Our hotel customers want parcels and meals carried from the front desk to guest rooms without staff. We need an indoor delivery robot that drives itself and rides the lift among guests.

1. Volume is 1,500 a year. Works cost, without software, is to be at most 3,800 euro.
2. It carries two orders per trip, kept apart and locked. Each may weigh 10 kg and fill a box 280 wide, 180 high and 320 mm deep.
3. It is at most 470 mm wide, 560 deep and 1,150 high, weighs at most 65 kg empty, and turns on the spot within a 700 mm circle.
4. It travels at 1 m/s on the level. Fully laden, it climbs 5 degree ramps, stands on them without power, and crosses 10 mm lift sills on carpet and polished stone.
5. It runs 8 hours of mixed duty per charge.
6. It charges at our existing dock: sprung contacts, 8 mm wide, on the centre line, negative 120 mm and positive 150 mm above the floor, 6 A. Allow 35 mm of sideways error.
7. It stops for people ahead, notices a touch at creeping speed, and has a stop control that a standing person can reach.
8. Each compartment opens by itself within 3 seconds. No moving door may press harder than 10 N at its free edge, and no gap beside one may crush fingers.
9. The touch screen lies 850 to 1,100 mm above the floor.
10. Outer covers take a 50 N hand push.
11. Battery, fuses and forward sensors are reached without taking off the compartments.
12. We are a sheet-metal and assembly shop. Our press brake folds sheet up to 3.2 mm, and this line has no welding station.

---

**Loads that size the robot**

I allow 60 kg empty, so 80 kg laden, or 785 N. A 5 degree ramp asks 785 × sin 5° = 68.4 N. On 165 mm tyres that is 68.4 × 0.0825 / 2 = 2.82 N m a wheel.

**Decisions**

1. **Drive wheels midway, castors at the corners.** With the axle in the middle, the furthest bumper corner turns at 307 mm, a 614 mm circle. An axle 95 mm from the rear end would need about 870 mm and miss the 700 mm target. Four bought 75 mm castors stand on a 282 × 358 mm pattern.

2. **Sprung drive wheels.** With rigid wheels, front castors on a 10 mm sill would lift the axle about 5.5 mm and lose drive. Each wheel therefore slides 15 mm up and down on two 12 mm ground rods. Two springs of 3.2 N/mm, compressed 23.5 mm, give 150 N; with the wheel's own weight, about 193 N reaches each tyre. Laden, the castors share 785 − 386 = 399 N, 100 N each on average against 490 N rated.

3. **Hub servos with brakes.** A gear motor would need its own wheel bearings, coupling and brake. A bought hub combines them, which serves the cost aim. It gives 6.5 N m rated and 16 peak against the ramp's 2.82. Its 139 rpm gives 1.2 m/s. Spring-applied brakes hold 4 N m a wheel without current.

4. **A milled wheel carrier.** The tyre runs 47 mm outside the rods. At full rise the springs bring its load to 193 + 2 × 3.2 × 15 = 289 N, which tilts the carrier by 13.6 N m. Two bushes 57 mm long take this. With 40 mm between their effective ends, that is 13.6 / (2 × 0.04) = 170 N. Peak drive torque brings one end to about 366 N for moments; a whole bush is rated 657 N, so its life is to be tested. The carrier is 6061 aluminium, with both bush seats bored in one set-up to keep them parallel.

5. **Two plates and six posts instead of a welded box.** There is no welder, and the rods need support at both ends. A 6.35 mm steel bottom plate and a 4.76 mm top plate stay flat because our brake cannot fold them. Turned posts hold them 83.65 mm apart. The steel also keeps the centre of mass low. Two more 6.35 mm plates, 190 × 110 mm, lie under the rear of the bottom plate as 2.1 kg of ballast. Without them, the empty robot's castors would stay down only to an estimated 1.53 m/s², while in a power cut the spring brakes would reach 97 / 58 = 1.67. About the point where the front castors touch the floor, the ballast adds 2.1 × 9.81 × 0.315 = 6.5 N m to 28. With the centre of mass an estimated 0.31 m up, all castors stay down to 34.5 / 0.31 = 111 N of braking, or 111 / 60 = 1.85 m/s².

6. **A slot for the lidar between base and cabinet.** Set into a front wall, it would see less than 180 degrees. Standing 150 mm ahead of the axle in a slot from 262 to 300 mm high, it sees nearly 240. Four 19 mm steel pillars behind it carry the cabinet. A depth camera, front camera and two sonars cover other heights.

7. **A hinged bumper as backup.** Its foot moves 8 mm about a pivot 220 mm above the floor. Two switches open first; ribs then meet the bottom plate, so the switches never take the push.

8. **Two stacked bays with paired leaves.** A single full-width door would sweep about 305 mm ahead of the cabinet; each half leaf sweeps about 130 mm. One bolt per bay locks both leaves, which saves two locks. The bays' floors are at 456 and 685 mm, putting the screen at 951 to 1,019 mm.

9. **Limited door force.** A worm gear motor rated 1 N m turns each leaf at 48 degrees a second. The electronics limit it to 0.5 N m, or 0.5 / 0.172 = 2.9 N at the free edge. The foam seal needs 0.15. A tolerance ring slips at 1.4 N m at most, so a forced leaf spares the gear. The shaft is 7.94 mm stainless steel bar in 8 mm polymer bushes. On the hinge side the leaf stays at least 12 mm from the hard panel, and a rubber lip fills the gap.

10. **A bolted cabinet frame.** Four 20 × 20 mm aluminium uprights join three folded decks. The bottom deck is steel, where two rails pass the load to the pillars; shelf and top deck are aluminium. In steel, the top deck alone would add about 2.4 kg at 0.9 m height.

**How the pieces are made**

- Outer shells and bay liners: injection moulded ABS; leaves and screen housing PC-ABS; light bar and camera window PC. Formed sheet would need cheaper tools, but trimming and bonded bosses on every set. The ABS and PC-ABS walls are 2.5 to 3 mm, with draft. Screw holes of 5.5 mm let large covers grow on the metal frame.
- Two leaf moulds fill four places, because each leaf also fits turned over: 3,000 shots a year from each.
- Service hatch and dividers: flat ABS, laser cut. This avoids two moulds.
- Brackets and decks: laser cut, folded from sheet up to 3.04 mm, some with pressed-in nuts. Flat plates and rails need no fold.
- Posts, pillars, door shafts and couplings: turned. Wheel carriers and brass charging bars: milled. Uprights and finger guards: extruded and cut.
- Spring guides: moulded acetal. Springs: coiled. Seals and battery pads: die-cut foam.
- Bought: hubs, castors, rods, bushes, door motors, locks, battery, computers, sensors, display, switches and fasteners. Three circuit boards are made to order.

**Power and cables**

- A 25.6 V, 15 Ah pack holds 384 Wh. At 48 W average that is 8 hours.
- Each hub's lead leaves through its hollow axle in a free bow to a tie, allowing for suspension travel.
- Power and data climb the rear uprights. Door motors and end switches stay on the frame, so no cable crosses a door hinge.
- The stop button cuts the door motors and brakes the wheels, then cuts drive power.

**Assembly**

1. Fit posts, ballast plates, castors and wheel units to the bottom plate; add the front battery stop and servo driver.
2. Press the top plate down against up to 4 × 75 = 300 N of spring force and screw it to posts and rods.
3. Fit lidar, electronics tray, bumper and battery; wire them and close the base.
4. Build the cabinet separately. Set each door's end switches on the bench.
5. Lower the cabinet onto the pillars' tapered spigots. Drive four M8 screws with a long bit through holes in the upper decks.
6. Fit hatch, side panels, head and rear panel.

For service, the battery leaves at the rear after its cover and one stop. The base lid slides forward off the lidar and depth camera; the hatch reaches the fuses and, with a long ball-ended key, the sensor band's screws.

**Check against the brief**

1. Cost: not costed. Shared leaf moulds, sheet-cut hatch and dividers, one lock per bay and integrated hubs serve it. Prices of all pieces and the assembly time have to be summed against 3,800 euro before release.
2. Orders: kept apart and locked, met by two bays with a bolt each. Box size met with the bay's divider taken out: the bay is still 309 × 210 mm at its back. The shut doors' hinge arms reach 38 mm into the bay; a 320 mm box at the back stays clear, as 346 mm lie behind them. The 10 kg load: to be tested.
3. Size: met at 420 × 502 × 1,020 mm against 470 × 560 × 1,150; turning circle met at 614 mm against 700. Mass: 60 kg estimated, to be weighed.
4. Speed: met at 1.2 m/s. Ramp torque and parking: met, 6.5 and 4 N m against 2.82. Sills: to be tested. Starting against a 10 mm sill needs an estimated 189 N, while polished stone at 0.5 friction gives 193 N. It should cross rolling at about 0.3 m/s. Starting with the drive wheels against the edge needs tan 28.5° = 0.54 friction, more than that 0.5: a run-up or a grippier tyre has to be settled before release.
5. Running time: 8 hours at the assumed average, with no reserve; to be tested. An aged pack would fall short, so a larger pack or a lower draw has to be settled from the measured duty.
6. Dock: met; 90 mm bars lie at 120 and 150 mm, and the 8 mm contacts bridge their 4 mm screw holes. Sideways they need 35 + 4 = 39 mm of the bars' 45 each way; the charging fuse is 7.5 A for 6 A.
7. Stopping: 1.2² / (2 × 1.5) = 0.48 m once braking starts; detection of people and of a touch in front: to be tested; of a touch behind, when backing: missed. Stop control: met, behind the screen, about 990 mm above the floor.
8. Opening: met, 100 / 48 = 2.1 s plus 0.1 s for the bolt, against 3 s. Static edge force: met, 2.9 N driven and 8.1 N at clutch slip, against 10 N. Impact and finger safety: to be tested.
9. Screen height: met, 951 to 1,019 mm within 850 to 1,100.
10. Hand push: to be tested.
11. Service access: met, through battery cover, base lid and hatch, with the cabinet in place.
12. Shop limits: met; no welds, no fold over 3.04 mm against 3.2.

Trade-offs and open hazards:

- Empty and going ahead, the castors stay down to an estimated 1.85 m/s²; motor braking is limited to 1.5, and in a power cut the spring brakes reach 97 / 60 = 1.62. Backing, the front castors lift from about 87 N, so a power cut at 0.2 m/s may still raise them for 0.1 s, by about 1 mm.
- Braking at 1.5 m/s² down 5 degrees would ask 80 × 1.5 + 68 = 188 N of the 193 N grip laden, and 60 × 1.5 + 51 = 141 N empty, which lifts the rear castors. Ramps are therefore marked on its map: there it keeps to 0.4 m/s, and speeds up and brakes, for the stop button too, at 0.6 m/s² at most. That asks 80 × 0.6 + 68 = 116 N laden, and 60 × 0.6 + 51 = 87 N empty against the 111 N at which castors lift.
- A sharp 20 mm step at full speed could overturn it. Range sensors aimed at the floor ahead must stop it short of such steps and of stairs: missed. Their places, a view of the floor well beyond the 0.48 m braking distance, and their trust on carpet and polished stone have to be worked out.
- There is no rear or cliff sensor. Stairs are barred on its map, and it backs onto the dock blind, at 0.2 m/s at most. The rear needs an edge sensor behind each castor and a contact strip that the dock leaves untouched; either must stop it: missed. The strip's shape around the dock, its travel, and the wires and board inputs for both have to be worked out.
- With a flat battery the brakes cannot be released; pushing takes at least 2 × 4 / 0.0825 = 97 N. This stays open: the hubs need a hand release, or staff need a portable charger for the charging bars, which also feed the brakes' supply; neither is provided yet.

To the buyer: the model that follows still lacks the floor sensors ahead, the rear edge sensors and the rear contact strip. They protect guests, so we release nothing until they are built in and tested.

design.py (build123d, millimetres) builds the pieces and their assembly, and ends with product, the parts list, where each made piece names the folder of its shop programs. Its other words: bodies: what moves as one, the first standing still; joins: how the copies of a body hold; joints: a tree, each at 0 in the pose drawn; stops: copies that meet at the end of a range; followers: pushed along until they touch; rolls: how it runs on the floor; springs: their two ends; order: each copy with the way it comes from, and how far; show: about six seconds of the product at work; along: threaded on before the wire is fixed; carries: the load of its use; yearly: how many are made in a year; spec: the ratings, loads, sizes and flows of such a product; drives: what moves each axis; tools: tool points with their payload; harnesses: wires and cables with their ends, holds and runs, cut to length; tolerances: datums, sizes and fits that matter, by piece. Part 1 of 4:

FILE: design.py
"""Hotel delivery robot: a two-wheel base with lidar, under a cabinet with four powered doors."""

import functools
import math

from build123d import *


SIDES = (-1, 1)  # left, right

# Mouldings
WALL, THIN_WALL, RIB = 3, 2.5, 1.6
DRAFT, LOW_DRAFT, SHUT_OFF = 1, 0.6, 3
SEAM = 1
BOSS_D, PILOT_D, PILOT_DEEP = 6.5, 2.3, 9  # for 2.9 tapping screws
WELL_D = 15  # sunk seat of an M4 screw

# Sheet and holes
THIN, MEDIUM, THICK = 1.52, 2.28, 3.04
BEND_R = {THIN: 1.6, MEDIUM: 2.5, THICK: 4}
CLEAR = {3: 3.4, 4: 4.5, 5: 5.5, 6: 6.6, 8: 9}
LOOSE_M4 = 5.5  # lets a moulding grow on the metal frame
CLINCH, STUD_D, PIN_SEAT_D = {3: 4.2, 4: 5.4, 5: 6.4}, 4, 7.1  # holes for self-clinching nuts, M4 studs and M4 standoffs

# Base
BASE_W, BASE_D, BASE_R, BASE_EDGE = 420, 490, 58, 18
SKIRT_Z, BASE_Z, BUMPER_TOP, BASE_TOP = 28, 82, 176, 245
SKIRT_EDGE, SKIRT_LIP = 9, 8
SKIRT_SCREWS = [(s * x, y) for x, y in ((190, -118), (190, 118), (40, 224)) for s in SIDES]
TIER_W, TIER_FRONT, TIER_TOP, TIER_SLOPE = 332, -222, 262, 30
NECK_W, NECK_FRONT, NECK_REAR, NECK_Z, NECK_TOP = 406, -55, 200, 222, 370
NECK_FRONT_R, NECK_REAR_R, NECK_STRAP = 45, 60, 24
SHELL_SCREWS = [(s * x, y) for x, y in ((179, -78), (60, 213)) for s in SIDES]
LID_SCREWS, LID_SEAM = [(s * 179, -171) for s in SIDES], 0.6
LID_TONGUE, LID_TONGUE_X = (50, 7, 2), 95
HATCH, HATCH_Z, HATCH_INSERT_D, HATCH_SCREWS = (228, 62), 283, 4, [(sx * 122, sz * 18) for sx in SIDES for sz in SIDES]
BUMPER_END, BUMPER_LIP, BUMPER_SEAM = -195, 5, 1.5
BUMPER_OUT, BUMPER_SWING = 3.5, 2.5  # degrees: its foot leads the fixed shell by 12 at rest and by 4 on its stops
LIGHT_W, LIGHT_H, LIGHT_Z = 336, 10, 130
WINDOW_W, WINDOW_H, WINDOW_Z, LENS_X, LENS_PORT = 42, 22, 214, 10, 16
PANE_LAP, PANE_PLAY, PANE_FLANGE = 2, 0.15, 1.2
COVER_W, COVER_TOP = 250, 192
COVER_SCREW_X, COVER_SEAT_Y = 110, 230
CONTACT_L, CONTACT_W, CONTACT_T, CONTACT_PITCH = 90, 10, 9, 60
CONTACT_ZS, CONTACT_SEAT_Y = (120, 150), 238

# Sensor band and sill
BAND_W, BAND_FRONT, BAND_Z, BAND_R, BAND_EDGE = 334, -231, 300, 45, 10
SONAR_X, SONAR_PITCH, SONAR_Z = 71, 26, 325
EYE_Z, EYE_D = 344, 13
BAND_CABLE_Z, BAND_CABLE_D, BAND_BOLT_X, BAND_BOLT_PITCH, NUT_PLATE_W = 340, 22, 142, 36, 14
BAND_BOLTS = [(s * BAND_BOLT_X, BAND_CABLE_Z + k * BAND_BOLT_PITCH / 2) for s in SIDES for k in SIDES]
BAND_BOSSES, BAND_BOSS_Z = [(s * 100, -194) for s in SIDES], 312
SILL_Z, SILL_ARCH_Z, SILL_KNEE, SILL_TOP = 320, 372, 384, 430
SILL_FLARE, SILL_ARCH_W = 15, 364
SILL_SCREWS = [(s * x, y) for x, y in ((170, -80), (110, 194)) for s in SIDES]

# Cabinet
CAB_W, CAB_FRONT, CAB_REAR, CAB_FRONT_R, CAB_REAR_R = 388, -220, 225, 45, 75
CAB_MID = 680  # the level seam between the doors
PANEL_H, PANEL_FRONT, PANEL_REAR = 498, -184, 203
FIELD, FIELD_Y, FIELD_R, FIELD_DEEP = (280, 430), -5, 45, 0.6  # the sunk field in each side
GUARD_FRONT, GUARD_T, GUARD_FOOT_T, GUARD_ROOT, GUARD_LAP = -205.5, 2, 1.2, 3.5, 11
PANEL_RIB_YS, PANEL_SCREW_X = (-85, 35, 148), 177
PEG, PEG_X, PEG_EYE_UP, PANEL_LIFT = (5.1, 2.4, 8.5), 185, 3.5, 7  # the sill's pegs and the panel's eyes for them
PANEL_PAD_L, PANEL_PAD_Y, PANEL_PAD_H = 300, -22, 2.6
REAR_SCREW_X, REAR_SEAT_Y = 90, 208
VENT_PITCH, VENT_COUNT, VENT_Z = 9, 23, 828
CAP_Z, CAP_TOP, CAP_EDGE = 930, 962, 31
CAP_PINS, CAP_BOSSES = ([(s * x, y) for s in SIDES] for x, y in ((68, -125), (125, 210)))
CAP_TOWER, CAP_SLIDE, CAP_GUSSET, KEYHOLE_T, PIN_SEAT_L = (20, 32), 12, 24, 2.7, 3
LEAF_X, LEAF_H, LEAF_R, LEAF_BACK, LEAF_GAP = 178.5, 248, 25, -208, 2.4

# Screen
SCREEN_W, SCREEN_L, SCREEN_TILT, SCREEN_Z = 250, 160, 25, 947
SCREEN_FRONT, SCREEN_REAR, SCREEN_LIP, CONSOLE_TILT = -201, 10, 4, 45
GLASS_T, LCD_W, LCD_L, LCD_T, LCD_AT = 2, 228, 140, 5, 77
TAB_W, TAB_L = 62, 9
SCREEN_BOSSES = [(s * x, y) for s in SIDES for x, y in ((119.5, -176), (114, -2))]
BUTTON_XS, BUTTON_UP, BUTTON_HOLE = {"stop": 0, "power": -48, "release": 48, "service": 86}, 36, 16.5

# Chassis
PLATE_W, PLATE_D, PLATE_R = 396, 462, 50
BOTTOM_Z, BOTTOM_T, TOP_Z, TOP_T = 100, 6.35, 190, 4.76
BOTTOM_FACE, TOP_FACE = BOTTOM_Z + BOTTOM_T, TOP_Z + TOP_T
POSTS = [(sx * 180, sy * 106) for sx in SIDES for sy in SIDES] + [(s * 96, -172) for s in SIDES]
POST_D, SUPPORT_D = 15.875, 19.05  # 5/8 and 3/4 inch bright bar
BALLAST, BALLAST_Y, BALLAST_SCREWS = (190, 110), 155, [(sx * 86, sy * 40) for sx in SIDES for sy in SIDES]  # two plates between the rear castors
SPIGOT_D, SPIGOT_TIP, SPIGOT_H, SPIGOT_LAND, SPIGOT_HOLE = 13, 10, 4.2, 1.2, 14  # on each neck support, into the deck rails
SUPPORTS = [(s * 173, y) for s in SIDES for y in (-20, 123)]
DRIVER_WAY = 15  # through shelf and top deck, over each neck screw
WASHER_D, WASHER_BORE, WASHER_T = 24, 8.4, 2  # ISO 7093 M8; it spans the spigot's hole in the rail under the deck
ANGLE_LEG, ANGLE_W, ANGLE_HOLE = 24, 18, 16
GROMMET_HOLE, GROMMET_BORE, GROMMET_D, GROMMET_H, TIE_BRIDGE = 26, 20, 30, 9, 3.6
PLATE_GROMMETS = {"driver": (0, -30), "bumper": (-85, -110), "charge": (-142, 205)}

# Wheels and suspension
TRACK, WHEEL_D, WHEEL_W, AXLE_D, AXLE_FLAT = 340, 165, 46, 17, 7
AXLE_Z, AXLE_END = WHEEL_D / 2, 66  # the axle's inner end, from the wheel's middle
DROOP, BUMP = 15, 15
ROD_X, ROD_Y, ROD_D, SLEEVE_D, SLEEVE_L, ROD_WAY = 123, 38, 12, 21, 57, 13
CARRIER_W, CARRIER_L, CARRIER_R, CARRIER_LOW, CARRIER_HIGH = 34, 108, 5, 16, 44  # low and high: from the axle
SLEEVE_SEAT, AXLE_SCREW_X, AXLE_THREAD_TOP = SLEEVE_L + 0.2, 8, 22
BUFFER_D, BUFFER_H, GUIDE_D, GUIDE_FLANGE_D, GUIDE_FLANGE_T = 18, 6, 19, 28, 3
SEAT_Z = AXLE_Z - CARRIER_LOW - DROOP - BUFFER_H
SEAT_W, SEAT_GAP, SEAT_L, SEAT_BOLTS = 40, 124, 198, [(sx * 10, sy * 86) for sx in SIDES for sy in SIDES]
SPRING_Z = AXLE_Z + CARRIER_HIGH + GUIDE_FLANGE_T
# 3.2 N/mm and 76 N a spring put 193 N under each tyre; laden on polished stone, it takes a 10 mm sill rolling, at 0.3 m/s.
# Empty, the castors keep 197 N and, thanks to the ballast, stay down to 1.85 m/s2, going ahead on the level; the servo driver's ramps, the stop's too, are 1.5 m/s2 at most, and 0.6 on sloping floors.
BRAKE_D, BRAKE_BORE, BRAKE_END, BRAKE_DISC_T = 80, 44, 26.5, 2.5  # inside the hub's outer cap
WHEEL_SPRING = {"wire": 2.5, "outer": 26, "active_coils": 9.5, "free_length": 84, "fitted_length": TOP_Z - SPRING_Z}
CASTORS = [(s * 141, y) for y in (-182, 176) for s in SIDES]
CASTOR_D, CASTOR_W, CASTOR_TRAIL, CASTOR_HUB, CASTOR_RACE = 75, 20, 22, 25, 40
CASTOR_PLATE, CASTOR_T, CASTOR_HOLES = 60, 2, [(sx * 24, sy * 24) for sx in SIDES for sy in SIDES]

# Bumper mounts
BUMPER_PIVOT_Y, BUMPER_PIVOT_Z, PIVOT_L, HINGE_W = -214, 220, 3, 30
LEVER_X, LEVER_Z, LEVER_END, LEVER_LEGS, LEVER_HOLE, LEVER_SCREW_ZS = 112, 168, 8, (22, 26), 14.5, (116, 160)
HINGE_X = LEVER_X - (PIVOT_L - MEDIUM) / 2
BUMPER_PINS = [(s * 95, 158) for s in SIDES]
BUMPER_BOSS_Y, SHOULDER_L, SHOULDER_D = -232, 20, 5
CARRIER_Y, CARRIER_TOP, CARRIER_SPAN = BUMPER_BOSS_Y + SHOULDER_L, 172, 212
CARRIER_SCREWS = [(x, -197) for x in (-90, 0, 90)]
BUMPER_SPRING = {"wire": 0.7, "outer": 8, "active_coils": 7, "free_length": 25, "fitted_length": SHOULDER_L - THICK}
BUMPER_SWITCHES, PLUNGER_TRAVEL = [(s * 70, 153) for s in SIDES], 5
BUMPER_RIB_XS, BUMPER_RIB_H, LIGHT_WAY = [s * x for x in (20, 60, 100) for s in SIDES], 74, (80, 46)
LIGHT_BOARD_L, LIGHT_BOARD_W, LIGHT_BOARD_Y, LIGHT_BOARD_Z = 300, 26, -236, 135
LIGHT_SCREW_XS, LIGHT_SCREW_UP = (-140, -25, 25, 140), 7.5

# Lidar
LIDAR_Y, LIDAR_Z, LIDAR_D, LIDAR_BASE_H, LIDAR_HEAD_H = -150, 236, 64, 28, 28
LIDAR_SCREWS, LIDAR_FEET = [(sx * 18, sy * 18) for sx in SIDES for sy in SIDES], [(sx * 52, sy * 20) for sx in SIDES for sy in SIDES]

# Electrics of the base
BOARD_T, STANDOFF_D, STANDOFF_L = 1.6, 4.2, 8
BATTERY, BATTERY_Y, BATTERY_Z = (150, 180, 80), 112, 109
KEEP, KEEP_PITCH, PAD, PAD_UP, PAD_SQUEEZED = (80, 54), 50, (76, 40), 32, 3.2  # the battery's stops and their pads
BOX_L, BOX_SCREWS = 160, [(sx * 90, sy * 60) for sx in SIDES for sy in SIDES]
DRIVER, DRIVER_Y, DRIVER_SCREWS = (150, 97, 32), -138, [(sx * 69, sy * 36) for sx in SIDES for sy in SIDES]
DEPTH_CAMERA, DEPTH_Y, DEPTH_SCREW_X = (42, 23, 38), -223, 10
TRAY_Y, TRAY_W, TRAY_D, TRAY_H = 120, 280, 140, 15
TRAY_FEET = [(sx * 153, sy * 50) for sx in SIDES for sy in SIDES]
POWER_BOARD, POWER_X, POWER_HOLES = (150, 120), -58, [(sx * 70, sy * 55) for sx in SIDES for sy in SIDES] + [(8, -28)]
COMPUTER, COMPUTER_X, COMPUTER_SCREWS = (104, 110, 40), 80, [(sx * 44, sy * 61) for sx in SIDES for sy in SIDES]
SENSOR_WALL_Y, SENSOR_BRACKET_W, SENSOR_BRACKET_TOP, EYE_SCREW_X = -222, 224, 362, 11.5
SONAR, EYE = (45, 8, 16), (32, 12, 24)

# Cabinet frame
DECK_OFF = 227  # from the middle to the inner face of the outer decks
FLOOR_Z, ROOF_Z = CAB_MID - DECK_OFF, CAB_MID + DECK_OFF
UNDER_Z, ROOF_FACE, SHELF_FACE = FLOOR_Z - THICK, ROOF_Z + THICK, CAB_MID + THICK / 2
DECK_FRONT, DECK_HALF = -205, [(175, -210), (175, -195), (188, -180), (188, 150), (184, 177), (135, 197), (135, 217)]
LIP_H, FLANGE_H, FLANGE_HOLE = 22, 28, 20
REAR_SCREW_ZS = (FLOOR_Z + FLANGE_HOLE, SHELF_FACE + FLANGE_HOLE, ROOF_Z - ANGLE_HOLE)
UPRIGHT, UPRIGHT_X, UPRIGHT_YS = 20, 173, (-110, 165)
UPRIGHTS = [(s * UPRIGHT_X, y) for s in SIDES for y in UPRIGHT_YS]
T_SLOT, UPRIGHT_CORE, UPRIGHT_THREAD = [(3.1, 10), (3.1, 8.2), (5.5, 8.2), (5.5, 6.8), (2.4, 3.7)], 4.2, 16  # slot 6
DOOR_WAY, TRUNK_WAY = (170, -139), (170, 90)
DECK_GROMMETS = [(s * x, y) for x, y in (DOOR_WAY, TRUNK_WAY) for s in SIDES]
RAIL_X, RAIL_W, RAIL_END, RAIL_T = 157, 56, 11, 4.76
RAIL_Z = UNDER_Z - RAIL_T
# The seals are soft open-cell polyurethane, 8 kPa at 40%: a shut leaf's rim squeezes one to 3 with 0.15 N m. The bays aren't airtight.
SEAL_L, SEAL_W, SEAL_T, SEAL_X = 100, 12, 4.76, 98

# Bays
LINER_W, LINER_H, LINER_D, LINER_R, LINER_FLANGE_W = 324, 224.5, 395, 18, 352
LINER_SCREW_X, DIVIDER_T, DIVIDER_TOE, TRIM = 45, 3, 12, (10, 212, 7)
LAMP, LAMP_UP = (120, 12), 85
GOODS_SENSOR, GOODS_AT = (18, 12), [(s * 75, -55) for s in SIDES]
SPEAKER, SPEAKER_AT, SPEAKER_PITCH, SPEAKER_BOSS = (66, 30, 17), [(s * 66, 35) for s in SIDES], 76, 9
AERIAL, AERIAL_AT = (14, 40, 1.5), [(-132, 72), (-110, 72), (120, 72)]

# Electrics of the head
DOOR_BOARD, DOOR_BOARD_Y, DOOR_BOARD_HOLES = (170, 84), 62, [(sx * 80, sy * 37) for sx in SIDES for sy in SIDES] + [(-25, -37), (0, 37)]
HEAD_COMPUTER, HEAD_COMPUTER_Y, HEAD_COMPUTER_SCREWS = (100, 60, 22), 165, [(sx * 56, sy * 25) for sx in SIDES for sy in SIDES]
BUTTON_D, BUTTON_DEEP, BUTTON_NUT_H, STOP_TRAVEL, BUTTON_TRAVEL = 16, 22, 3, 4, 2
STOP_COLLAR, STOP_HEAD, STOP_RISE, STOP_NECK, STOP_DEEP, STOP_BLOCK, STOP_RIB_X = (20, 5), (30, 14), 27, 9.5, 28, (8.8, 17.8), 18
STOP_TABS = [(sx * 4.4, sy * 6.66) for sx in SIDES for sy in SIDES]

# Door hinges
PIVOT_X, PIVOT_Y, DOOR_OPEN = 173, -173, 100
DOOR_UNIT_OFF, ARM_OFF, ARM_W = (DECK_OFF + THICK / 2) / 2, 70, 20  # from the cabinet's middle to a unit's, and on to its arms
BRACKET_BAR = (25, DECK_OFF - THICK / 2 - 0.5)  # stands between two decks and so sets the leaf's height
ARM_CRANK, ARM_SCREW_XS, ARM_PITCH = 39, (53, 68), 10
SHAFT_D, SHAFT_FLAT, SHAFT_FROM, SHAFT_TO = 8, 3, -89, 102
BUSH_D, BUSH_L, BUSH_FLANGE_D, BUSH_FLANGE_T = 10, 5.5, 15, 1
TAB_OFF = ARM_OFF + ARM_W / 2 + 0.35 + BUSH_FLANGE_T
BRACKET_SCREW_OFF, HALL, HALL_OFF, HALL_SCREW_Y = 35, (3, 24, 11), 14, 12  # the open switch lies midway between the arms, the shut one HALL_OFF from it
HALL_TRAVEL, HALL_SET = 5, 0.15  # in its slot the shut switch is set to the rear, and the open one in the middle
HALL_WASHER_D, HALL_WASHER_BORE, HALL_WASHER_T = 7, 3.2, 0.5
MAGNET_D, MAGNET_L, MAGNET_SEAT, MAGNET_OUT = 4, 6, 4.1, 3  # each magnet lies tangentially, MAGNET_OUT off the shaft's axis
DOOR_STOP_D, DOOR_STOP_REACH = 7, 19
DOOR_STOP = tuple(Vector(-DOOR_STOP_REACH, SHAFT_FLAT - DOOR_STOP_D / 2).rotate(Axis.Z, DOOR_OPEN))[:2]
COUPLING_D, COUPLING_FROM, COUPLING_STEP, COUPLING_TO, COUPLING_SCREW = 15.875, 92, 103, 112.5, 108.5
# The door board drives with 0.5 N m; the clutch slips at 0.8 to 1.4 N m, under the worm gear's peak of 2.
JOURNAL_D, JOURNAL_FROM, CLUTCH_D, CLUTCH_L, CLUTCH_SQUEEZE = 6, COUPLING_FROM - 1, 8, 8, 0.07
GEARBOX, GEARBOX_END, MOTOR_D, MOTOR_L, MOTOR_SHAFT_D, MOTOR_FLAT = (46, 32, 25), 14.5, 24.4, 31, 6, 2.5
MOTOR_HOLES, MOTOR_PLATE_HOLES = [(x, s * 9) for x in (-25, 8) for s in SIDES], [(-42, s * 18) for s in SIDES]

# Door locks: one bolt a bay passes through the keepers of both its leaves
LOCK, LOCK_X, LOCK_Y, LOCK_HOLES, LOCK_SLIDE = (40, 16, 18), 28, -189, [(19, 14), (43, 14)], 9
BOLT_D, BOLT_UP, BOLT_TIP, BOLT_STROKE, BOLT_NOSE, BOLT_TAIL_D = 5, 11.5, -5.5, 10, (2, 2.2), 3
KEEPER_X, KEEPER_W, KEEPER_LEGS, KEEPER_SCREW_XS, KEEPER_WAY = 1.6, 12, (28, 42), (13, 24), 66
KEEPER_EYE, SHUT_STOP_X = (7.5, 8.6), 38  # the eye leaves the bolt 1.25 each way in depth and 1.8 in height
KEEPER_OFF = DECK_OFF + THICK + BOLT_UP


def tan(degrees):
    return math.tan(math.radians(degrees))


def level(z):
    """The plane at height z: (x, y), facing up."""
    return Plane.XY.offset(z)


def across(y):
    """The upright plane at y: (x, z), facing the front."""
    return Plane.XZ.offset(-y)


def beside(x):
    """The upright plane at x: (y, z), facing right."""
    return Plane.YZ.offset(x)


def rounded(plane, w, h, r=0, at=((0, 0),)):
    with BuildSketch(plane) as sketch:
        with Locations(*at):
            RectangleRounded(w, h, r) if r else Rectangle(w, h)
    return sketch.sketch


def discs(plane, d, at=((0, 0),)):
    with BuildSketch(plane) as sketch:
        with Locations(*at):
            Circle(d / 2)
    return sketch.sketch


def slots(plane, length, w, at=((0, 0),), turn=0):
    with BuildSketch(plane) as sketch:
        with Locations(*at):
            SlotOverall(length, w, rotation=turn)
    return sketch.sketch


def outline(plane, corners, r=0):
    """A polygon through the corners, facing as its plane does."""
    area = sum(a[0] * b[1] - a[1] * b[0] for a, b in zip(corners, [*corners[1:], corners[0]]))
    with BuildSketch(plane) as sketch:
        Polygon(*(corners if area > 0 else corners[::-1]), align=None)
        if r:
            fillet(sketch.vertices(), r)
    return sketch.sketch


def plan(z, w, front, rear, front_r, rear_r, inset=0):
    """A shell's outline from above, with its own radius in front and behind."""
    with BuildSketch(level(z)) as sketch:
        with Locations((0, (front + rear) / 2)):
            Rectangle(w - 2 * inset, rear - front - 2 * inset)
        fillet(sketch.vertices().group_by(Axis.Y)[0], front_r - inset)
        fillet(sketch.vertices().group_by(Axis.Y)[-1], rear_r - inset)
    return sketch.sketch


def base_plan(z, inset=0):
    return plan(z, BASE_W, -BASE_D / 2, BASE_D / 2, BASE_R, BASE_R, inset)


def cabinet_plan(z, inset=0):
    return plan(z, CAB_W, CAB_FRONT, CAB_REAR, CAB_FRONT_R, CAB_REAR_R, inset)


def drafted(sketch, length, angle=DRAFT):
    """The sketch extruded so that it narrows by the draft angle; a negative length runs behind its plane."""
    prisms = []
    for face in sketch.faces():
        frame = Plane(face.center(), z_dir=face.normal_at())
        prism = Solid.extrude_taper(frame.to_local_coords(face), (0, 0, abs(length)), angle).moved(frame.location)
        prisms.append(prism if length > 0 else prism.mirror(frame))
    return prisms


def cones(plane, d, length, at, angle=LOW_DRAFT):
    """Bosses or wells of diameter d at the plane, widening toward their root."""
    way = plane.z_dir * math.copysign(1, length)
    return [Solid.make_cone(d / 2, d / 2 + abs(length) * tan(angle), abs(length), Plane(plane.from_local_coords(p), z_dir=way)) for p in at]


# ---- Outer forms: inset 0 is the skin, inset WALL the room inside it


@functools.cache
def skirt_form(inset):
    """Origin at the skirt's upper edge."""
    with BuildPart() as form:
        add(drafted(base_plan(0, inset), SKIRT_Z + inset - BASE_Z + SEAM))
        fillet(form.edges().group_by(Axis.Z)[0], SKIRT_EDGE - inset)
    return form.part


@functools.cache
def belt_form(inset):
    """The base's leaning wall, which window and battery cover share. Origin at BASE_Z."""
    with BuildPart() as form:
        add(drafted(base_plan(-BASE_Z, inset - BASE_Z * tan(DRAFT)), BAND_Z))
    return form.part


def swung(angle):
    """Turns about the bumper's pivot, its foot going forward. Origin at BASE_Z."""
    pivot = Pos(0, BUMPER_PIVOT_Y, BUMPER_PIVOT_Z - BASE_Z)
    return pivot * Rot(-angle, 0, 0) * pivot.inverse()


@functools.cache
def bumper_form(inset):
    """Belt and skirt in one, with their seam as a groove. Origin at BASE_Z."""
    with BuildPart() as form:
        add(drafted(base_plan(0, inset), BASE_TOP - BASE_Z))
        for z, way in ((0, -1), (-SEAM, 1)):
            add(drafted(base_plan(z, inset), way * SEAM / 2, 10 if inset else 55))
        add(skirt_form(inset).moved(Pos(0, 0, -SEAM)))
    return form.part.moved(swung(BUMPER_OUT))


def bumper_clearing():
    """What lies behind the bumper's ends, which leave a seam when it is pressed home, and inside its lower lip. Origin at BASE_Z."""
    foot, waist, top = shifted(bumper_edge(10), -SEAM)
    with BuildPart() as clearing:
        extrude(outline(beside(0), [foot, waist, top, (BASE_D, top[1]), (BASE_D, foot[1])]).moved(swung(BUMPER_SWING)), BASE_W, both=True)
        extrude(base_plan(SKIRT_Z - BASE_Z, BUMPER_LIP).moved(swung(BUMPER_OUT)), 2 * SKIRT_EDGE, both=True)
    return clearing.part


@functools.cache
def base_form(inset):
    """Origin at BASE_Z."""
    with BuildPart() as tier:
        add(drafted(plan(BASE_TOP - BASE_Z - inset - 1, TIER_W, TIER_FRONT, 0, BAND_R, BAND_R, inset * 0.6), TIER_TOP - BASE_TOP + 1, TIER_SLOPE))
        fillet(tier.edges().group_by(Axis.Z)[-1], 8 - inset)
    with BuildPart() as form:
        add(drafted(base_plan(0, inset), BASE_TOP - BASE_Z - inset))
        fillet(form.edges().group_by(Axis.Z)[-1], BASE_EDGE - inset)
        add(tier.part)
        add(drafted(plan(NECK_Z - BASE_Z, NECK_W, NECK_FRONT, NECK_REAR, NECK_FRONT_R, NECK_REAR_R, inset), NECK_TOP - NECK_Z + inset))
    return form.part


@functools.cache
def band_form(inset):
    """Origin at the band's upper edge; its back lies on the neck."""
    back = NECK_FRONT + (NECK_TOP - NECK_Z) * tan(DRAFT)
    with BuildPart() as form:
        add(drafted(plan(0, BAND_W, BAND_FRONT, back, BAND_R, BAND_EDGE + 4, inset), BAND_Z + inset - NECK_TOP))
        fillet(form.edges().group_by(Axis.Z)[0], BAND_EDGE - inset)
    return form.part


@functools.cache
def sill_form(inset):
    """Origin at the lower edge of the side skirts."""
    knee, rise = SILL_KNEE - SILL_Z, SILL_TOP - SILL_KNEE
    with BuildPart() as form:
        add(drafted(cabinet_plan(0, inset - SILL_FLARE - knee * tan(LOW_DRAFT)), knee, LOW_DRAFT))
        add(drafted(cabinet_plan(knee, inset - SILL_FLARE), rise - inset, math.degrees(math.atan2(SILL_FLARE, rise))))
        fillet(form.edges().filter_by_position(Axis.Z, knee - 0.1, knee + 0.1), 45 - inset)
    return form.part


@functools.cache
def cabinet_form(inset):
    """The cabinet's upright wall. Origin at CAB_MID."""
    with BuildPart() as form:
        extrude(cabinet_plan(0, inset), PANEL_H, both=True)
    return form.part


@functools.cache
def leaf_form(inset):
    """The upper right leaf. Origin where the four leaves meet, on their back."""
    low = LEAF_GAP / 2 + inset
    with BuildSketch(across(0)) as face:
        with Locations((low, low)):
            Rectangle(LEAF_X - 2 * inset - low, LEAF_H - inset - low, align=Align.MIN)
        corners = face.vertices().sort_by_distance((0, 0, 0))
        fillet(corners[-1], LEAF_R - inset)
        fillet([face.vertices().sort_by_distance(c)[0] for c in corners[:-1]], 2)
    with BuildPart() as form:
        add(drafted(face.sketch, LEAF_BACK - CAB_FRONT + 1, 2 * DRAFT))
        add(cabinet_form(inset).moved(Pos(0, -LEAF_BACK, 0)), mode=Mode.INTERSECT)
    return form.part


@functools.cache
def cap_form(inset):
    """Origin at CAP_Z."""
    with BuildPart() as form:
        add(drafted(cabinet_plan(0, inset), CAP_TOP - CAP_Z - inset, 2 * DRAFT))
        fillet(form.edges().group_by(Axis.Z)[-1], CAP_EDGE - inset)
        add(drafted(plan(CAP_TOP - CAP_Z + 1, SCREEN_W + 3, CAB_FRONT - 20, SCREEN_REAR + 1.5, 8, 13.5, -inset), SCREEN_Z - inset - CAP_TOP - 1, 3), mode=Mode.SUBTRACT)
    return form.part


def screen_plane():
    """The display's seat, from its lower edge. Heights from SCREEN_Z."""
    return Plane(Location((0, SCREEN_FRONT, SCREEN_LIP), (SCREEN_TILT, 0, 0)))


def console_plane():
    """The slope behind the screen, at the row of buttons. Heights from SCREEN_Z."""
    ridge = screen_plane().from_local_coords((0, SCREEN_L))
    z = BUTTON_UP * math.sin(math.radians(CONSOLE_TILT))
    return Plane(Location((0, ridge.Y + (ridge.Z - z) / tan(CONSOLE_TILT), z), (-CONSOLE_TILT, 0, 0)))


@functools.cache
def screen_form(inset):
    """Origin at SCREEN_Z."""
    with BuildPart() as form:
        add(drafted(plan(0, SCREEN_W, SCREEN_FRONT, SCREEN_REAR, 8, 12, inset), SCREEN_L / 2))
        split(bisect_by=screen_plane().offset(-inset), keep=Keep.BOTTOM)
        split(bisect_by=console_plane().offset(-inset), keep=Keep.BOTTOM)
    return form.part


def bumper_edge(over=0):
    """The line on which skirt and base shell end, from the side; over carries it on above. Origin at BASE_Z."""
    top, low = BUMPER_TOP - BASE_Z, SKIRT_Z - BASE_Z - 5
    waist = BUMPER_END + top * tan(SHUT_OFF)
    return [(waist + low * tan(SHUT_OFF), low), (waist, -SEAM / 2), (BUMPER_END - over * tan(SHUT_OFF), top + over)]


def bumper_notch():
    """What base shell and skirt leave free for the bumper. Origin at BASE_Z."""
    foot, waist, top = bumper_edge()
    with BuildPart() as notch:
        extrude(outline(beside(0), [foot, waist, top, (-BASE_D, top[1]), (-BASE_D, foot[1])]), BASE_W, both=True)
    return notch.part


def lid_room(gap=0):
    """What the base lid takes of the base's form: all above the bumper and ahead of the lidar's axis. Origin at BASE_Z."""
    low, knee, seam = BUMPER_TOP - BASE_Z - gap, TIER_TOP - WALL - BASE_Z, LIDAR_Y + gap
    side = [(-BASE_D, low), (seam - (knee - low) * tan(SHUT_OFF), low), (seam, knee), (seam, knee + 2 * WALL), (-BASE_D, knee + 2 * WALL)]
    with BuildPart() as room:
        extrude(outline(beside(0), side), BASE_W, both=True)
    return room.part


def cover_outline(y, inset=0, low=-1):
    top = COVER_TOP - BASE_Z - inset
    half = COVER_W / 2 - inset
    return outline(across(y), [(-half - (top - low) * tan(SHUT_OFF), low), (half + (top - low) * tan(SHUT_OFF), low), (half, top), (-half, top)])


def cover_notch():
    """What the base shell leaves free for the battery cover. Origin at BASE_Z."""
    with BuildPart() as notch:
        extrude(cover_outline(BASE_D), BASE_D - COVER_SEAT_Y)
    return notch.part


def sill_arch():
    """The opening that the sensor band stands in. Origin at SILL_Z."""
    half, top = SILL_ARCH_W / 2, SILL_ARCH_Z - SILL_Z
    foot = half + 2 * top * tan(12)
    with BuildPart() as arch:
        extrude(outline(across(CAB_FRONT + CAB_FRONT_R), [(-foot, -top), (foot, -top), (half, top), (-half, top)], 14), CAB_W / 2)
    return arch.part


# ---- Shells


def make_skirt():
    floor, seat = SKIRT_Z - BASE_Z + SEAM, BOTTOM_Z - BASE_Z + SEAM
    with BuildSketch(level(floor)) as opening:
        add(base_plan(0, SKIRT_LIP))
        with Locations(*[(x + math.copysign(10, x), y) for x, y in SKIRT_SCREWS[:4]]):
            RectangleRounded(42, 26, 7, mode=Mode.SUBTRACT)
        with Locations(*shifted(SKIRT_SCREWS[4:], y=10)):
            RectangleRounded(22, 46, 7, mode=Mode.SUBTRACT)
    with BuildPart() as skirt:
        add(skirt_form(0))
        add([skirt_form(WALL), bumper_notch().moved(Pos(0, 0, SEAM))], mode=Mode.SUBTRACT)
        extrude(opening.sketch, 2 * WALL, mode=Mode.SUBTRACT)
        add(cones(level(seat), WELL_D, floor - seat + 1, SKIRT_SCREWS))  # towers up to the bottom plate
        add(cones(level(seat - WALL), WELL_D - 5, floor - seat, SKIRT_SCREWS), mode=Mode.SUBTRACT)
        extrude(discs(level(seat), LOOSE_M4, SKIRT_SCREWS), -WALL, mode=Mode.SUBTRACT)
    return skirt.part


def neck_wall():
    """The face on which the sensor band is bolted, with the product's x and heights."""
    return Plane(Location((0, NECK_FRONT - NECK_Z * tan(DRAFT), 0), (90 - DRAFT, 0, 0)))


def neck_back():
    """The neck's rear face, from the middle of the service hatch."""
    return Plane(Location((0, NECK_REAR - (HATCH_Z - NECK_Z) * tan(DRAFT), HATCH_Z), (DRAFT - 90, 0, 0)))


def neck_holes(origin):
    """Bolt and cable holes through the neck's front and the band's back"""
    with BuildPart() as holes:
        extrude(discs(neck_wall(), CLEAR[4], BAND_BOLTS), WALL + 1, both=True)
        extrude(discs(neck_wall(), BAND_CABLE_D, [(0, BAND_CABLE_Z)]), WALL + 1, both=True)
    return holes.part.moved(Pos(0, 0, -origin))


def base_skin(screws):
    """The hollow form that base shell and lid share, with wells down to the top plate. Origin at BASE_Z."""
    seat, tier = TOP_FACE - BASE_Z, TIER_TOP - BASE_Z
    with BuildPart() as skin:
        add(base_form(0))
        add(base_form(WALL), mode=Mode.SUBTRACT)
        extrude(discs(level(tier), LIDAR_D + 4, [(0, LIDAR_Y)]), -WALL, mode=Mode.SUBTRACT)
        add(cones(level(seat), WELL_D, BASE_TOP - TOP_FACE - 1, screws))
        add(cones(level(seat + WALL), WELL_D - 5, tier - seat, screws), mode=Mode.SUBTRACT)
        extrude(discs(level(seat), LOOSE_M4, screws), WALL, mode=Mode.SUBTRACT)
    return skin.part


def make_base_shell(drilled=True):
    wide, deep = (size - 2 * (NECK_TOP - NECK_Z) * tan(DRAFT) - WALL for size in (NECK_W, NECK_REAR - NECK_FRONT))
    with BuildPart() as shell:
        add(base_skin(SHELL_SCREWS))
        for notch in (lid_room(LID_SEAM), bumper_notch(), cover_notch()):
            add(notch, mode=Mode.SUBTRACT)
        for size in ((NECK_STRAP, deep), (wide, NECK_STRAP)):  # four spokes from the sprue
            extrude(rounded(level(NECK_TOP - BASE_Z), *size, at=[(0, (NECK_FRONT + NECK_REAR) / 2)]), -WALL - 1)
        extrude(rounded(across(NECK_REAR), *HATCH, 8, [(0, HATCH_Z - BASE_Z)]), 2 * WALL, mode=Mode.SUBTRACT)  # way to fuses, boards and the sensor band's screws
        if drilled:
            add(neck_holes(BASE_Z), mode=Mode.SUBTRACT)
            extrude(discs(neck_back(), HATCH_INSERT_D, HATCH_SCREWS).moved(Pos(0, 0, -BASE_Z)), WALL + 1, both=True, mode=Mode.SUBTRACT)
    return shell.part


def make_base_lid():
    """Slides off forward under the cabinet, and frees lidar, depth camera and bumper, behind which the servo driver lies."""
    wide, reach, thick = LID_TONGUE
    with BuildPart() as lid:
        add(base_skin(LID_SCREWS))
        add(lid_room(), mode=Mode.INTERSECT)  # its rear seam lies in the lidar's slot
        extrude(rounded(across(-BASE_D / 2), WINDOW_W, WINDOW_H, 4, [(0, WINDOW_Z - BASE_Z)]), -3 * WALL, mode=Mode.SUBTRACT)
        tongues = [(s * LID_TONGUE_X, LIDAR_Y + (reach - WALL) / 2) for s in SIDES]
        extrude(rounded(level(TIER_TOP - WALL - BASE_Z), wide, reach + WALL, 2, tongues), -thick)  # tongues under the shell's edge
    return lid.part


def vent_xs():
    return [(k - (VENT_COUNT - 1) / 2) * VENT_PITCH for k in range(VENT_COUNT)]


def make_service_hatch():
    with BuildPart() as hatch:
        extrude(rounded(level(0), HATCH[0] + 30, HATCH[1] + 10, 8), WALL)
        extrude(slots(level(0), 30, 3.5, [(x, 0) for x in vent_xs()], 90), WALL, mode=Mode.SUBTRACT)
        extrude(discs(level(0), CLEAR[3] + 0.4, HATCH_SCREWS), WALL, mode=Mode.SUBTRACT)
    return hatch.part


def lever_screws():
    return [(s * (LEVER_X + LEVER_HOLE), z) for s in SIDES for z in LEVER_SCREW_ZS]


def make_bumper():
    high, front = BUMPER_TOP - BASE_Z - BUMPER_SEAM, -BASE_D / 2 - 10
    inserts, pads = (shifted(points, y=-BASE_Z) for points in (BUMPER_PINS + lever_screws(), BUMPER_SWITCHES))
    board = [(x, LIGHT_BOARD_Z + LIGHT_SCREW_UP - BASE_Z) for x in LIGHT_SCREW_XS]
    with BuildPart() as inside:
        add(drafted(rounded(across(front), RIB + 0.4, BUMPER_RIB_H, at=[(x, 0) for x in BUMPER_RIB_XS]), front + PLATE_D / 2, LOW_DRAFT))
        split(bisect_by=Plane(swung(BUMPER_SWING) * across(-PLATE_D / 2).location))  # the ribs meet the bottom plate before the switches bottom
        add(cones(across(BUMPER_BOSS_Y), 4, BUMPER_BOSS_Y - front, pads))  # pegs that press the switches
        for y, d, bore, points in ((BUMPER_BOSS_Y, 9, 5, inserts), (LIGHT_BOARD_Y, BOSS_D, PILOT_D, board)):
            add(cones(across(y), d, y - front, points))
            add(drafted(discs(across(y), bore, points), y - front, LOW_DRAFT), mode=Mode.SUBTRACT)
        add(bumper_form(WALL - 1), mode=Mode.INTERSECT)
    with BuildPart() as bumper:
        add(bumper_form(0))
        add([bumper_form(WALL), bumper_clearing()], mode=Mode.SUBTRACT)
        add(drafted(rounded(across(BUMPER_END), 2 * BASE_W, 2 * high), 2 * BASE_R, LOW_DRAFT), mode=Mode.INTERSECT)
        extrude(slots(across(BUMPER_END), LIGHT_W, LIGHT_H, [(0, LIGHT_Z - BASE_Z)]), 2 * BASE_R, mode=Mode.SUBTRACT)
        add(inside.part)
    return bumper.part


def pane(form, face, flange):
    """A pane flush with that form's front, with a flange behind the wall."""
    with BuildPart() as rim:
        extrude(flange, 2 * BASE_R)
        add(form(WALL), mode=Mode.INTERSECT)
    with BuildPart() as piece:
        extrude(face, 2 * BASE_R)
        add(form(0), mode=Mode.INTERSECT)
        add(rim.part)
        add(form(WALL + PANE_FLANGE), mode=Mode.SUBTRACT)
    return piece.part


def make_light_bar():
    return pane(bumper_form, *(slots(across(BUMPER_END), LIGHT_W + 2 * more, LIGHT_H + 2 * more, [(0, LIGHT_Z - BASE_Z)]) for more in (-PANE_PLAY, PANE_LAP)))


def make_base_window():
    z = WINDOW_Z - BASE_Z
    with BuildPart() as window:
        add(pane(belt_form, *(rounded(across(BUMPER_END), WINDOW_W + 2 * more, WINDOW_H + 2 * more, 4 + more, [(0, z)]) for more in (-PANE_PLAY, PANE_LAP))))
        ports = discs(across(z * tan(DRAFT) - BASE_D / 2 - 0.3), LENS_PORT, [(s * LENS_X, z) for s in SIDES])
        add(drafted(ports, -1.3, 30), mode=Mode.SUBTRACT)  # a sunk port before each lens
    return window.part


def cover_screws():
    return [(s * COVER_SCREW_X, z) for s in SIDES for z in (BOTTOM_FACE + ANGLE_HOLE, TOP_Z - ANGLE_HOLE)]


def make_battery_cover():
    wells = [(x, z - BASE_Z) for x, z in cover_screws()]
    bars = [(0, z - BASE_Z) for z in CONTACT_ZS]
    with BuildPart() as cover:
        add(drafted(cover_outline(COVER_SEAT_Y, SEAM / 2, 0), -20))
        add(belt_form(WALL), mode=Mode.SUBTRACT)
        add(cones(across(COVER_SEAT_Y), WELL_D, -20, wells))
        add(drafted(slots(across(BASE_D / 2), CONTACT_L + 6, CONTACT_W + 6, bars), BASE_D / 2 - CONTACT_SEAT_Y + WALL))
        add(belt_form(0), mode=Mode.INTERSECT)
        add(cones(across(COVER_SEAT_Y + WALL), WELL_D - 5, -20, wells), mode=Mode.SUBTRACT)
        extrude(discs(across(COVER_SEAT_Y), LOOSE_M4, wells), -WALL, mode=Mode.SUBTRACT)
        add(drafted(slots(across(BASE_D / 2), CONTACT_L + 0.8, CONTACT_W + 0.8, bars), BASE_D / 2 - CONTACT_SEAT_Y), mode=Mode.SUBTRACT)
        extrude(discs(across(CONTACT_SEAT_Y), CLEAR[4], [(s * CONTACT_PITCH / 2, z) for _, z in bars for s in SIDES]), WALL, mode=Mode.SUBTRACT)
        extrude(slots(across(CONTACT_SEAT_Y), 29, 9, shifted(bars, -10)), WALL, mode=Mode.SUBTRACT)  # the ring terminals lie straight on the brass
    return cover.part


def sensor_eyes(origin):
    """Four sonar openings and the camera's."""
    return [(s * SONAR_X + k * SONAR_PITCH / 2, SONAR_Z - origin) for s in SIDES for k in SIDES] + [(0, EYE_Z - origin)]


def make_sensor_band(drilled=True):
    seat = level(BAND_BOSS_Z - NECK_TOP)
    with BuildPart() as band:
        add(band_form(0))
        add(band_form(WALL), mode=Mode.SUBTRACT)
        if drilled:
            extrude(discs(across(BAND_FRONT), EYE_D, sensor_eyes(NECK_TOP)), -2 * WALL, mode=Mode.SUBTRACT)
            add(neck_holes(NECK_TOP), mode=Mode.SUBTRACT)
        add(cones(seat, BOSS_D, BAND_Z + 2 - BAND_BOSS_Z, BAND_BOSSES))
        extrude(discs(seat, PILOT_D, BAND_BOSSES), -PILOT_DEEP, mode=Mode.SUBTRACT)
    return band.part


def make_sill():
    top, seat = SILL_TOP - SILL_Z, UNDER_Z - SILL_Z
    with BuildSketch(level(top)) as opening:
        add(cabinet_plan(0, WALL + 0.5))
        with Locations((0, CAB_FRONT - 22), (0, CAB_REAR)):
            Rectangle(CAB_W, 88, mode=Mode.SUBTRACT)
        with Locations(*[(s * CAB_W / 2, SILL_SCREWS[0][1] + 8) for s in SIDES]):
            RectangleRounded(76, 56, 10, mode=Mode.SUBTRACT)
        with Locations(*[(s * CAB_W / 2, y) for s in SIDES for y in PANEL_RIB_YS[1:]]):
            RectangleRounded(30, 18, 5, mode=Mode.SUBTRACT)
    with BuildPart() as pegs:  # they hold the side panels' lower edges
        add(drafted(slots(level(top), *PEG[:2], [(s * PEG_X, y) for s in SIDES for y in PANEL_RIB_YS]), PEG[2]))
        chamfer(pegs.edges().group_by(Axis.Z)[-1], 0.6)
    with BuildPart() as sill:
        add(sill_form(0))
        add([sill_form(WALL), sill_arch()], mode=Mode.SUBTRACT)
        extrude(opening.sketch, -WALL, mode=Mode.SUBTRACT)
        add(cones(level(seat), WELL_D, top - seat - 1, SILL_SCREWS))
        add(cones(level(seat - WALL), WELL_D - 5, top - seat - 1, SILL_SCREWS), mode=Mode.SUBTRACT)
        extrude(discs(level(seat), LOOSE_M4, SILL_SCREWS), -WALL, mode=Mode.SUBTRACT)
        add(pegs.part)
    return sill.part


@functools.cache
def make_right_panel(drilled=True):
    inner, eye_z, tab_z = CAB_W / 2 - WALL, PEG_EYE_UP - PANEL_H / 2, ROOF_FACE - CAB_MID
    with BuildPart() as panel:
        add(cabinet_form(0))
        add(cabinet_form(WALL), mode=Mode.SUBTRACT)
        add(drafted(rounded(beside(CAB_W / 2 - 29), PANEL_REAR - PANEL_FRONT, PANEL_H + SEAM / 2, at=[((PANEL_FRONT + PANEL_REAR) / 2, 0)]), 30, LOW_DRAFT), mode=Mode.INTERSECT)
        add(drafted(rounded(beside(CAB_W / 2 + FIELD_DEEP), *FIELD, FIELD_R, [(FIELD_Y, 0)]), -2 * FIELD_DEEP, 70), mode=Mode.SUBTRACT)
        decks = [(PANEL_PAD_Y, k * (DECK_OFF + THICK / 2)) for k in (-1, 0)]
        add(drafted(rounded(beside(inner + 1), PANEL_PAD_L, RIB + 0.2, at=decks), -PANEL_PAD_H - 1))  # pads against the decks' edges
        for y in PANEL_RIB_YS:  # ribs, eyes for the sill's pegs and tabs for the top deck
            add(drafted(rounded(beside(inner + 1), RIB + 0.2, DECK_OFF - 30, at=[(y, s * DECK_OFF / 2) for s in SIDES]), -7))
            add(drafted(rounded(beside(inner + 1), 16, THIN_WALL, at=[(y, eye_z)]), PEG_X - inner - 8, LOW_DRAFT))
            add(drafted(rounded(beside(inner + 1), 20, WALL + 0.2, at=[(y, tab_z + WALL / 2 + 0.06)]), PANEL_SCREW_X - inner - 6, LOW_DRAFT))
        if drilled:
            for x, z in ((PANEL_SCREW_X, tab_z + WALL / 2), (PEG_X, eye_z)):
                extrude(discs(level(z), LOOSE_M4, [(x, y) for y in PANEL_RIB_YS]), WALL, both=True, mode=Mode.SUBTRACT)
    return panel.part


def make_left_panel(drilled=True):
    with BuildPart() as panel:
        add(make_right_panel(drilled))
        mirror(about=Plane.YZ, mode=Mode.REPLACE)
    return panel.part


def guard_section():
    """A lip that carries the cabinet's corner on from the panel's edge, and a foot behind that edge. Origin at the corner's centre."""
    tip, edge = (y - CAB_FRONT - CAB_FRONT_R for y in (GUARD_FRONT, PANEL_FRONT))
    bands = []
    for outer, inner, front, rear in ((0, GUARD_T, tip, edge), (0, WALL, edge - GUARD_ROOT, edge), (WALL, WALL + GUARD_FOOT_T, edge - GUARD_ROOT, edge + GUARD_LAP)):
        with BuildSketch() as band:
            with Locations((CAB_FRONT_R - CAB_W / 2, -CAB_FRONT - CAB_FRONT_R)):
                add(cabinet_plan(0, outer))
                add(cabinet_plan(0, inner), mode=Mode.SUBTRACT)
            with Locations((0, front)):
                Rectangle(2 * CAB_FRONT_R, rear - front, align=Align.MIN, mode=Mode.INTERSECT)
        bands.append(band.sketch)
    with BuildSketch() as section:
        add(bands)
    return section.sketch


def make_finger_guard():
    """Soft rubber fills the hinge side of the doors: the leaf's edge stays 12 or more from the hard panel all through its swing."""
    with BuildPart() as guard:
        extrude(guard_section(), (PANEL_H - SEAM) / 2, both=True)
    return guard.part


def make_rear_panel():
    wells = [(s * REAR_SCREW_X, z - CAB_MID) for s in SIDES for z in REAR_SCREW_ZS]
    vents = [(x, VENT_Z - CAB_MID) for x in vent_xs()]
    with BuildPart() as panel:
        add(cabinet_form(0))
        add(cabinet_form(WALL), mode=Mode.SUBTRACT)
        add(drafted(rounded(across(PANEL_REAR + SEAM / 2), 2 * CAB_W, PANEL_H + SEAM / 2), -30, LOW_DRAFT), mode=Mode.INTERSECT)
        add(cones(across(REAR_SEAT_Y), WELL_D, REAR_SEAT_Y + 1 - CAB_REAR, wells))
        add(cones(across(REAR_SEAT_Y + WALL), WELL_D - 5, -20, wells), mode=Mode.SUBTRACT)
        extrude(discs(across(REAR_SEAT_Y), LOOSE_M4, wells), -WALL, mode=Mode.SUBTRACT)
        extrude(slots(across(CAB_REAR), 30, 3.5, vents, 90), WALL, mode=Mode.SUBTRACT)
    return panel.part

def leaf_bosses():
    return [(PIVOT_X - x, DOOR_UNIT_OFF + s * ARM_OFF) for x in ARM_SCREW_XS for s in SIDES] + [(x, KEEPER_OFF) for x in KEEPER_SCREW_XS]


@functools.cache
def make_door_leaf_a():
    """Upper right and, turned over, lower left."""
    skin = CAB_FRONT - LEAF_BACK + THIN_WALL - 0.5
    lip, post = DECK_FRONT - LEAF_BACK, [(SHUT_STOP_X, DECK_OFF + LIP_H / 2 + 1)]
    with BuildPart() as ribs:
        add(drafted(rounded(across(skin), 2 * LEAF_X, RIB, at=[(0, k * LEAF_H / 4 + 10) for k in (1, 2, 3)]), -5.5))
        add(drafted(rounded(across(skin), RIB, 2 * LEAF_H, at=[(k * LEAF_X / 4, 0) for k in (1, 2, 3)]), -5.5))
        add(drafted(rounded(across(skin), 4, 4, at=[(x, LEAF_H - THIN_WALL) for x in KEEPER_SCREW_XS]), skin + 0.5))  # the keeper's bosses join the rim
        add(leaf_form(THIN_WALL / 2), mode=Mode.INTERSECT)
    with BuildPart() as leaf:
        add(leaf_form(0))
        add(leaf_form(THIN_WALL), mode=Mode.SUBTRACT)
        add(ribs.part)
        add(cones(across(0), BOSS_D, -skin, leaf_bosses()))
        extrude(discs(across(0), PILOT_D, leaf_bosses()), PILOT_DEEP, mode=Mode.SUBTRACT)
        add(cones(across(lip), BOSS_D, lip - skin, post))  # this post meets the deck's lip when the leaf is shut
        add(drafted(discs(across(lip), CLEAR[3], post), PILOT_DEEP + lip, LOW_DRAFT), mode=Mode.SUBTRACT)
    return leaf.part


def make_door_leaf_b():
    """Upper left and, turned over, lower right."""
    with BuildPart() as leaf:
        add(make_door_leaf_a())
        mirror(about=Plane.YZ, mode=Mode.REPLACE)
    return leaf.part


def cap_towers(inset):
    """Two hollow feet under the screen, which take a push on the cap. Origin at CAP_Z"""
    high = SCREEN_Z - ROOF_FACE
    grown = 2 * (high * tan(DRAFT) - inset)
    mouths = rounded(level(SCREEN_Z - CAP_Z), CAP_TOWER[0] + grown, CAP_TOWER[1] + grown, 7 - inset, shifted(CAP_PINS, y=CAP_SLIDE / 2))
    return drafted(mouths, KEYHOLE_T * bool(inset) - high)


def make_top_cap():
    top, seat = SCREEN_Z - CAP_Z, ROOF_FACE - CAP_Z
    with BuildPart() as bosses:
        add(cones(level(seat), BOSS_D, CAP_TOP - ROOF_FACE, CAP_BOSSES))
        add(drafted(rounded(level(CAP_TOP - CAP_Z), RIB + 0.6, CAP_GUSSET, at=shifted(CAP_BOSSES, y=-5)), ROOF_FACE + 4 - CAP_TOP, LOW_DRAFT))
        add(cap_form(WALL - 1) + extrude(cabinet_plan(0, WALL + 1), seat, mode=Mode.PRIVATE), mode=Mode.INTERSECT)
    with BuildPart() as cap:
        add(cap_form(0))
        add(cap_form(WALL), mode=Mode.SUBTRACT)
        extrude(rounded(level(top), SCREEN_W - 36, 108, 10, [(0, SCREEN_REAR - 62)]), -WALL, mode=Mode.SUBTRACT)  # cable way under the screen
        add([bosses.part, *cap_towers(0)])
        add(cap_towers(THIN_WALL), mode=Mode.SUBTRACT)
        extrude(discs(level(seat), 2 * SHOULDER_D, shifted(CAP_PINS, y=CAP_SLIDE)), PIVOT_L, mode=Mode.SUBTRACT)  # keyholes
        extrude(slots(level(seat), CAP_SLIDE + SHOULDER_D + 0.4, SHOULDER_D + 0.6, shifted(CAP_PINS, y=CAP_SLIDE / 2), 90), PIVOT_L, mode=Mode.SUBTRACT)
        extrude(discs(level(seat), PILOT_D, CAP_BOSSES), PILOT_DEEP, mode=Mode.SUBTRACT)
        extrude(discs(level(top), CLEAR[3], SCREEN_BOSSES), -WALL, mode=Mode.SUBTRACT)
    return cap.part


def make_screen_housing(drilled=True):
    low, high, tab = (screen_plane().from_local_coords((0, s)) for s in (LCD_AT - LCD_L / 2 - 1, LCD_AT + LCD_L / 2 + 2, SCREEN_L - TAB_L))
    with BuildPart() as bosses:
        add(drafted(rounded(console_plane(), RIB + 0.2, 2 * SCREEN_L, at=[(s * STOP_RIB_X, 0) for s in SIDES]), -14, 1.5))  # ribs beside the stop button
        split(bisect_by=Plane(Location((0, tab.Y + 4, 0), (-89, 0, 0))))
        add(cones(level(0), BOSS_D, SCREEN_L / 4, SCREEN_BOSSES))
        add(screen_form(THIN_WALL / 2), mode=Mode.INTERSECT)
    with BuildPart() as microphone_tab:
        add(drafted(rounded(level(tab.Z - 1), TAB_W, 2 * TAB_L, 2, [(0, tab.Y + TAB_L)]), 2 * TAB_L, 3))
        split(bisect_by=screen_plane().offset(GLASS_T), keep=Keep.BOTTOM)
        split(bisect_by=screen_plane().offset(-1), keep=Keep.TOP)
        split(bisect_by=console_plane(), keep=Keep.BOTTOM)
    with BuildPart() as housing:
        add(screen_form(0))
        add(screen_form(THIN_WALL), mode=Mode.SUBTRACT)
        add([bosses.part, microphone_tab.part])
        extrude(rounded(level(0), LCD_W + 2, high.Y - low.Y, 1, [(0, (low.Y + high.Y) / 2)]), SCREEN_L, mode=Mode.SUBTRACT)
        extrude(discs(level(0), PILOT_D, SCREEN_BOSSES), PILOT_DEEP + 3, mode=Mode.SUBTRACT)
        if drilled:
            extrude(discs(console_plane(), BUTTON_HOLE, [(x, 0) for x in BUTTON_XS.values()]), -THIN_WALL, mode=Mode.SUBTRACT)
    return housing.part


# ---- Bays


@functools.cache
def liner_form(inset):
    """Origin in the middle of the mouth."""
    with BuildPart() as form:
        add(drafted(rounded(across(0), LINER_W - 2 * inset, LINER_H - 2 * inset, LINER_R - inset), inset - LINER_D, LOW_DRAFT))
        fillet(form.edges().group_by(Axis.Y)[-1], 8 - inset)
    return form.part


def liner_notches():
    """Ways for the hinge arms, and seats for the divider's toes."""
    arms = [(sx * LINER_FLANGE_W / 2, sz * ARM_OFF) for sx in SIDES for sz in SIDES]
    return [
        *drafted(rounded(across(-1), 53, ARM_W + 9, at=arms), DECK_FRONT - PIVOT_Y - 10, 3),
        *drafted(rounded(across(-1), DIVIDER_T + 1.8, 12, at=[(0, s * LINER_H / 2) for s in SIDES]), -DIVIDER_TOE - 2, 3),
    ]


def make_bay_liner():
    boss_end = REAR_SEAT_Y - THICK - DECK_FRONT - FLANGE_HOLE * tan(LOW_DRAFT) - 0.03
    bosses = [(s * LINER_SCREW_X, FLANGE_HOLE - LINER_H / 2 + boss_end * tan(LOW_DRAFT)) for s in SIDES]
    speakers = [(x + s * SPEAKER_PITCH / 2, z) for x, z in SPEAKER_AT for s in SIDES]
    with BuildPart() as liner:
        add(liner_form(0))
        add(drafted(rounded(across(0), LINER_FLANGE_W, LINER_H - 1, 2), -THIN_WALL))
        add([liner_form(WALL), *liner_notches()], mode=Mode.SUBTRACT)
        add(cones(across(boss_end), 3.8, boss_end - LINER_D + 1, [(0, 0)], DRAFT))  # what stays of the sprue
        add(drafted(rounded(across(LINER_D - 2), RIB, 140, at=[(s * (DIVIDER_T + RIB + 0.4) / 2, -10) for s in SIDES]), 9))
        extrude(rounded(across(LINER_D), *LAMP, 2, [(0, LAMP_UP)]), WALL, mode=Mode.SUBTRACT)
        extrude(rounded(across(LINER_D), *GOODS_SENSOR, 2, GOODS_AT), WALL, mode=Mode.SUBTRACT)
        for end, points in ((boss_end, bosses), (LINER_D + SPEAKER_BOSS, speakers)):
            add(cones(across(end), BOSS_D, end - LINER_D + 1, points))
            extrude(discs(across(end), PILOT_D, points), end - LINER_D, mode=Mode.SUBTRACT)
    return liner.part


def make_divider():
    """Flat: x runs back into the bay."""
    front, deep = LINER_H / 2 - WALL, LINER_D - WALL - 0.5
    half = [(1, front + 2), (DIVIDER_TOE, front + 2), *((x, front - 0.1 - x * tan(LOW_DRAFT)) for x in (DIVIDER_TOE, deep - 7)), (deep, front - 11)]
    with BuildPart() as divider:
        extrude(outline(level(0), [(x, y - 0.6) for x, y in half] + [(x, -y) for x, y in half[::-1]]), DIVIDER_T)
        extrude(slots(level(0), 60, 20, [(28, 0)], 90), DIVIDER_T, mode=Mode.SUBTRACT)  # finger grip
    return divider.part


def make_edge_trim():
    """Widens the divider's edge, so that either shut leaf keeps it in."""
    with BuildPart() as trim:
        extrude(rounded(level(DIVIDER_T / 2), *TRIM[:2], at=[(TRIM[0] / 2 - 0.5, 0)]), TRIM[2] / 2, both=True)
        extrude(rounded(level(0), *TRIM[:2], at=[(TRIM[0] / 2 + 1, 0)]), DIVIDER_T, mode=Mode.SUBTRACT)
    return trim.part


def make_door_seal():
    with BuildPart() as seal:
        extrude(rounded(level(0), SEAL_L, SEAL_W, 2), SEAL_T)
    return seal.part


def make_battery_pad():
    with BuildPart() as pad:
        extrude(rounded(level(0), *PAD, 2), SEAL_T)
    return pad.part


# ---- Sheet metal


def hat(inside, high, span, t):
    """The middle line of a hat section that stands on its flanges."""
    leg, foot = (inside + t) / 2, math.copysign(t / 2, high)
    return [(-span / 2, foot), (-leg, foot), (-leg, high - foot), (leg, high - foot), (leg, foot), (span / 2, foot)]


def ell(foot, leg, t):
    """The middle line of an angle whose outer corner is the origin."""
    return [(foot, t / 2), (t / 2, t / 2), (t / 2, leg)]
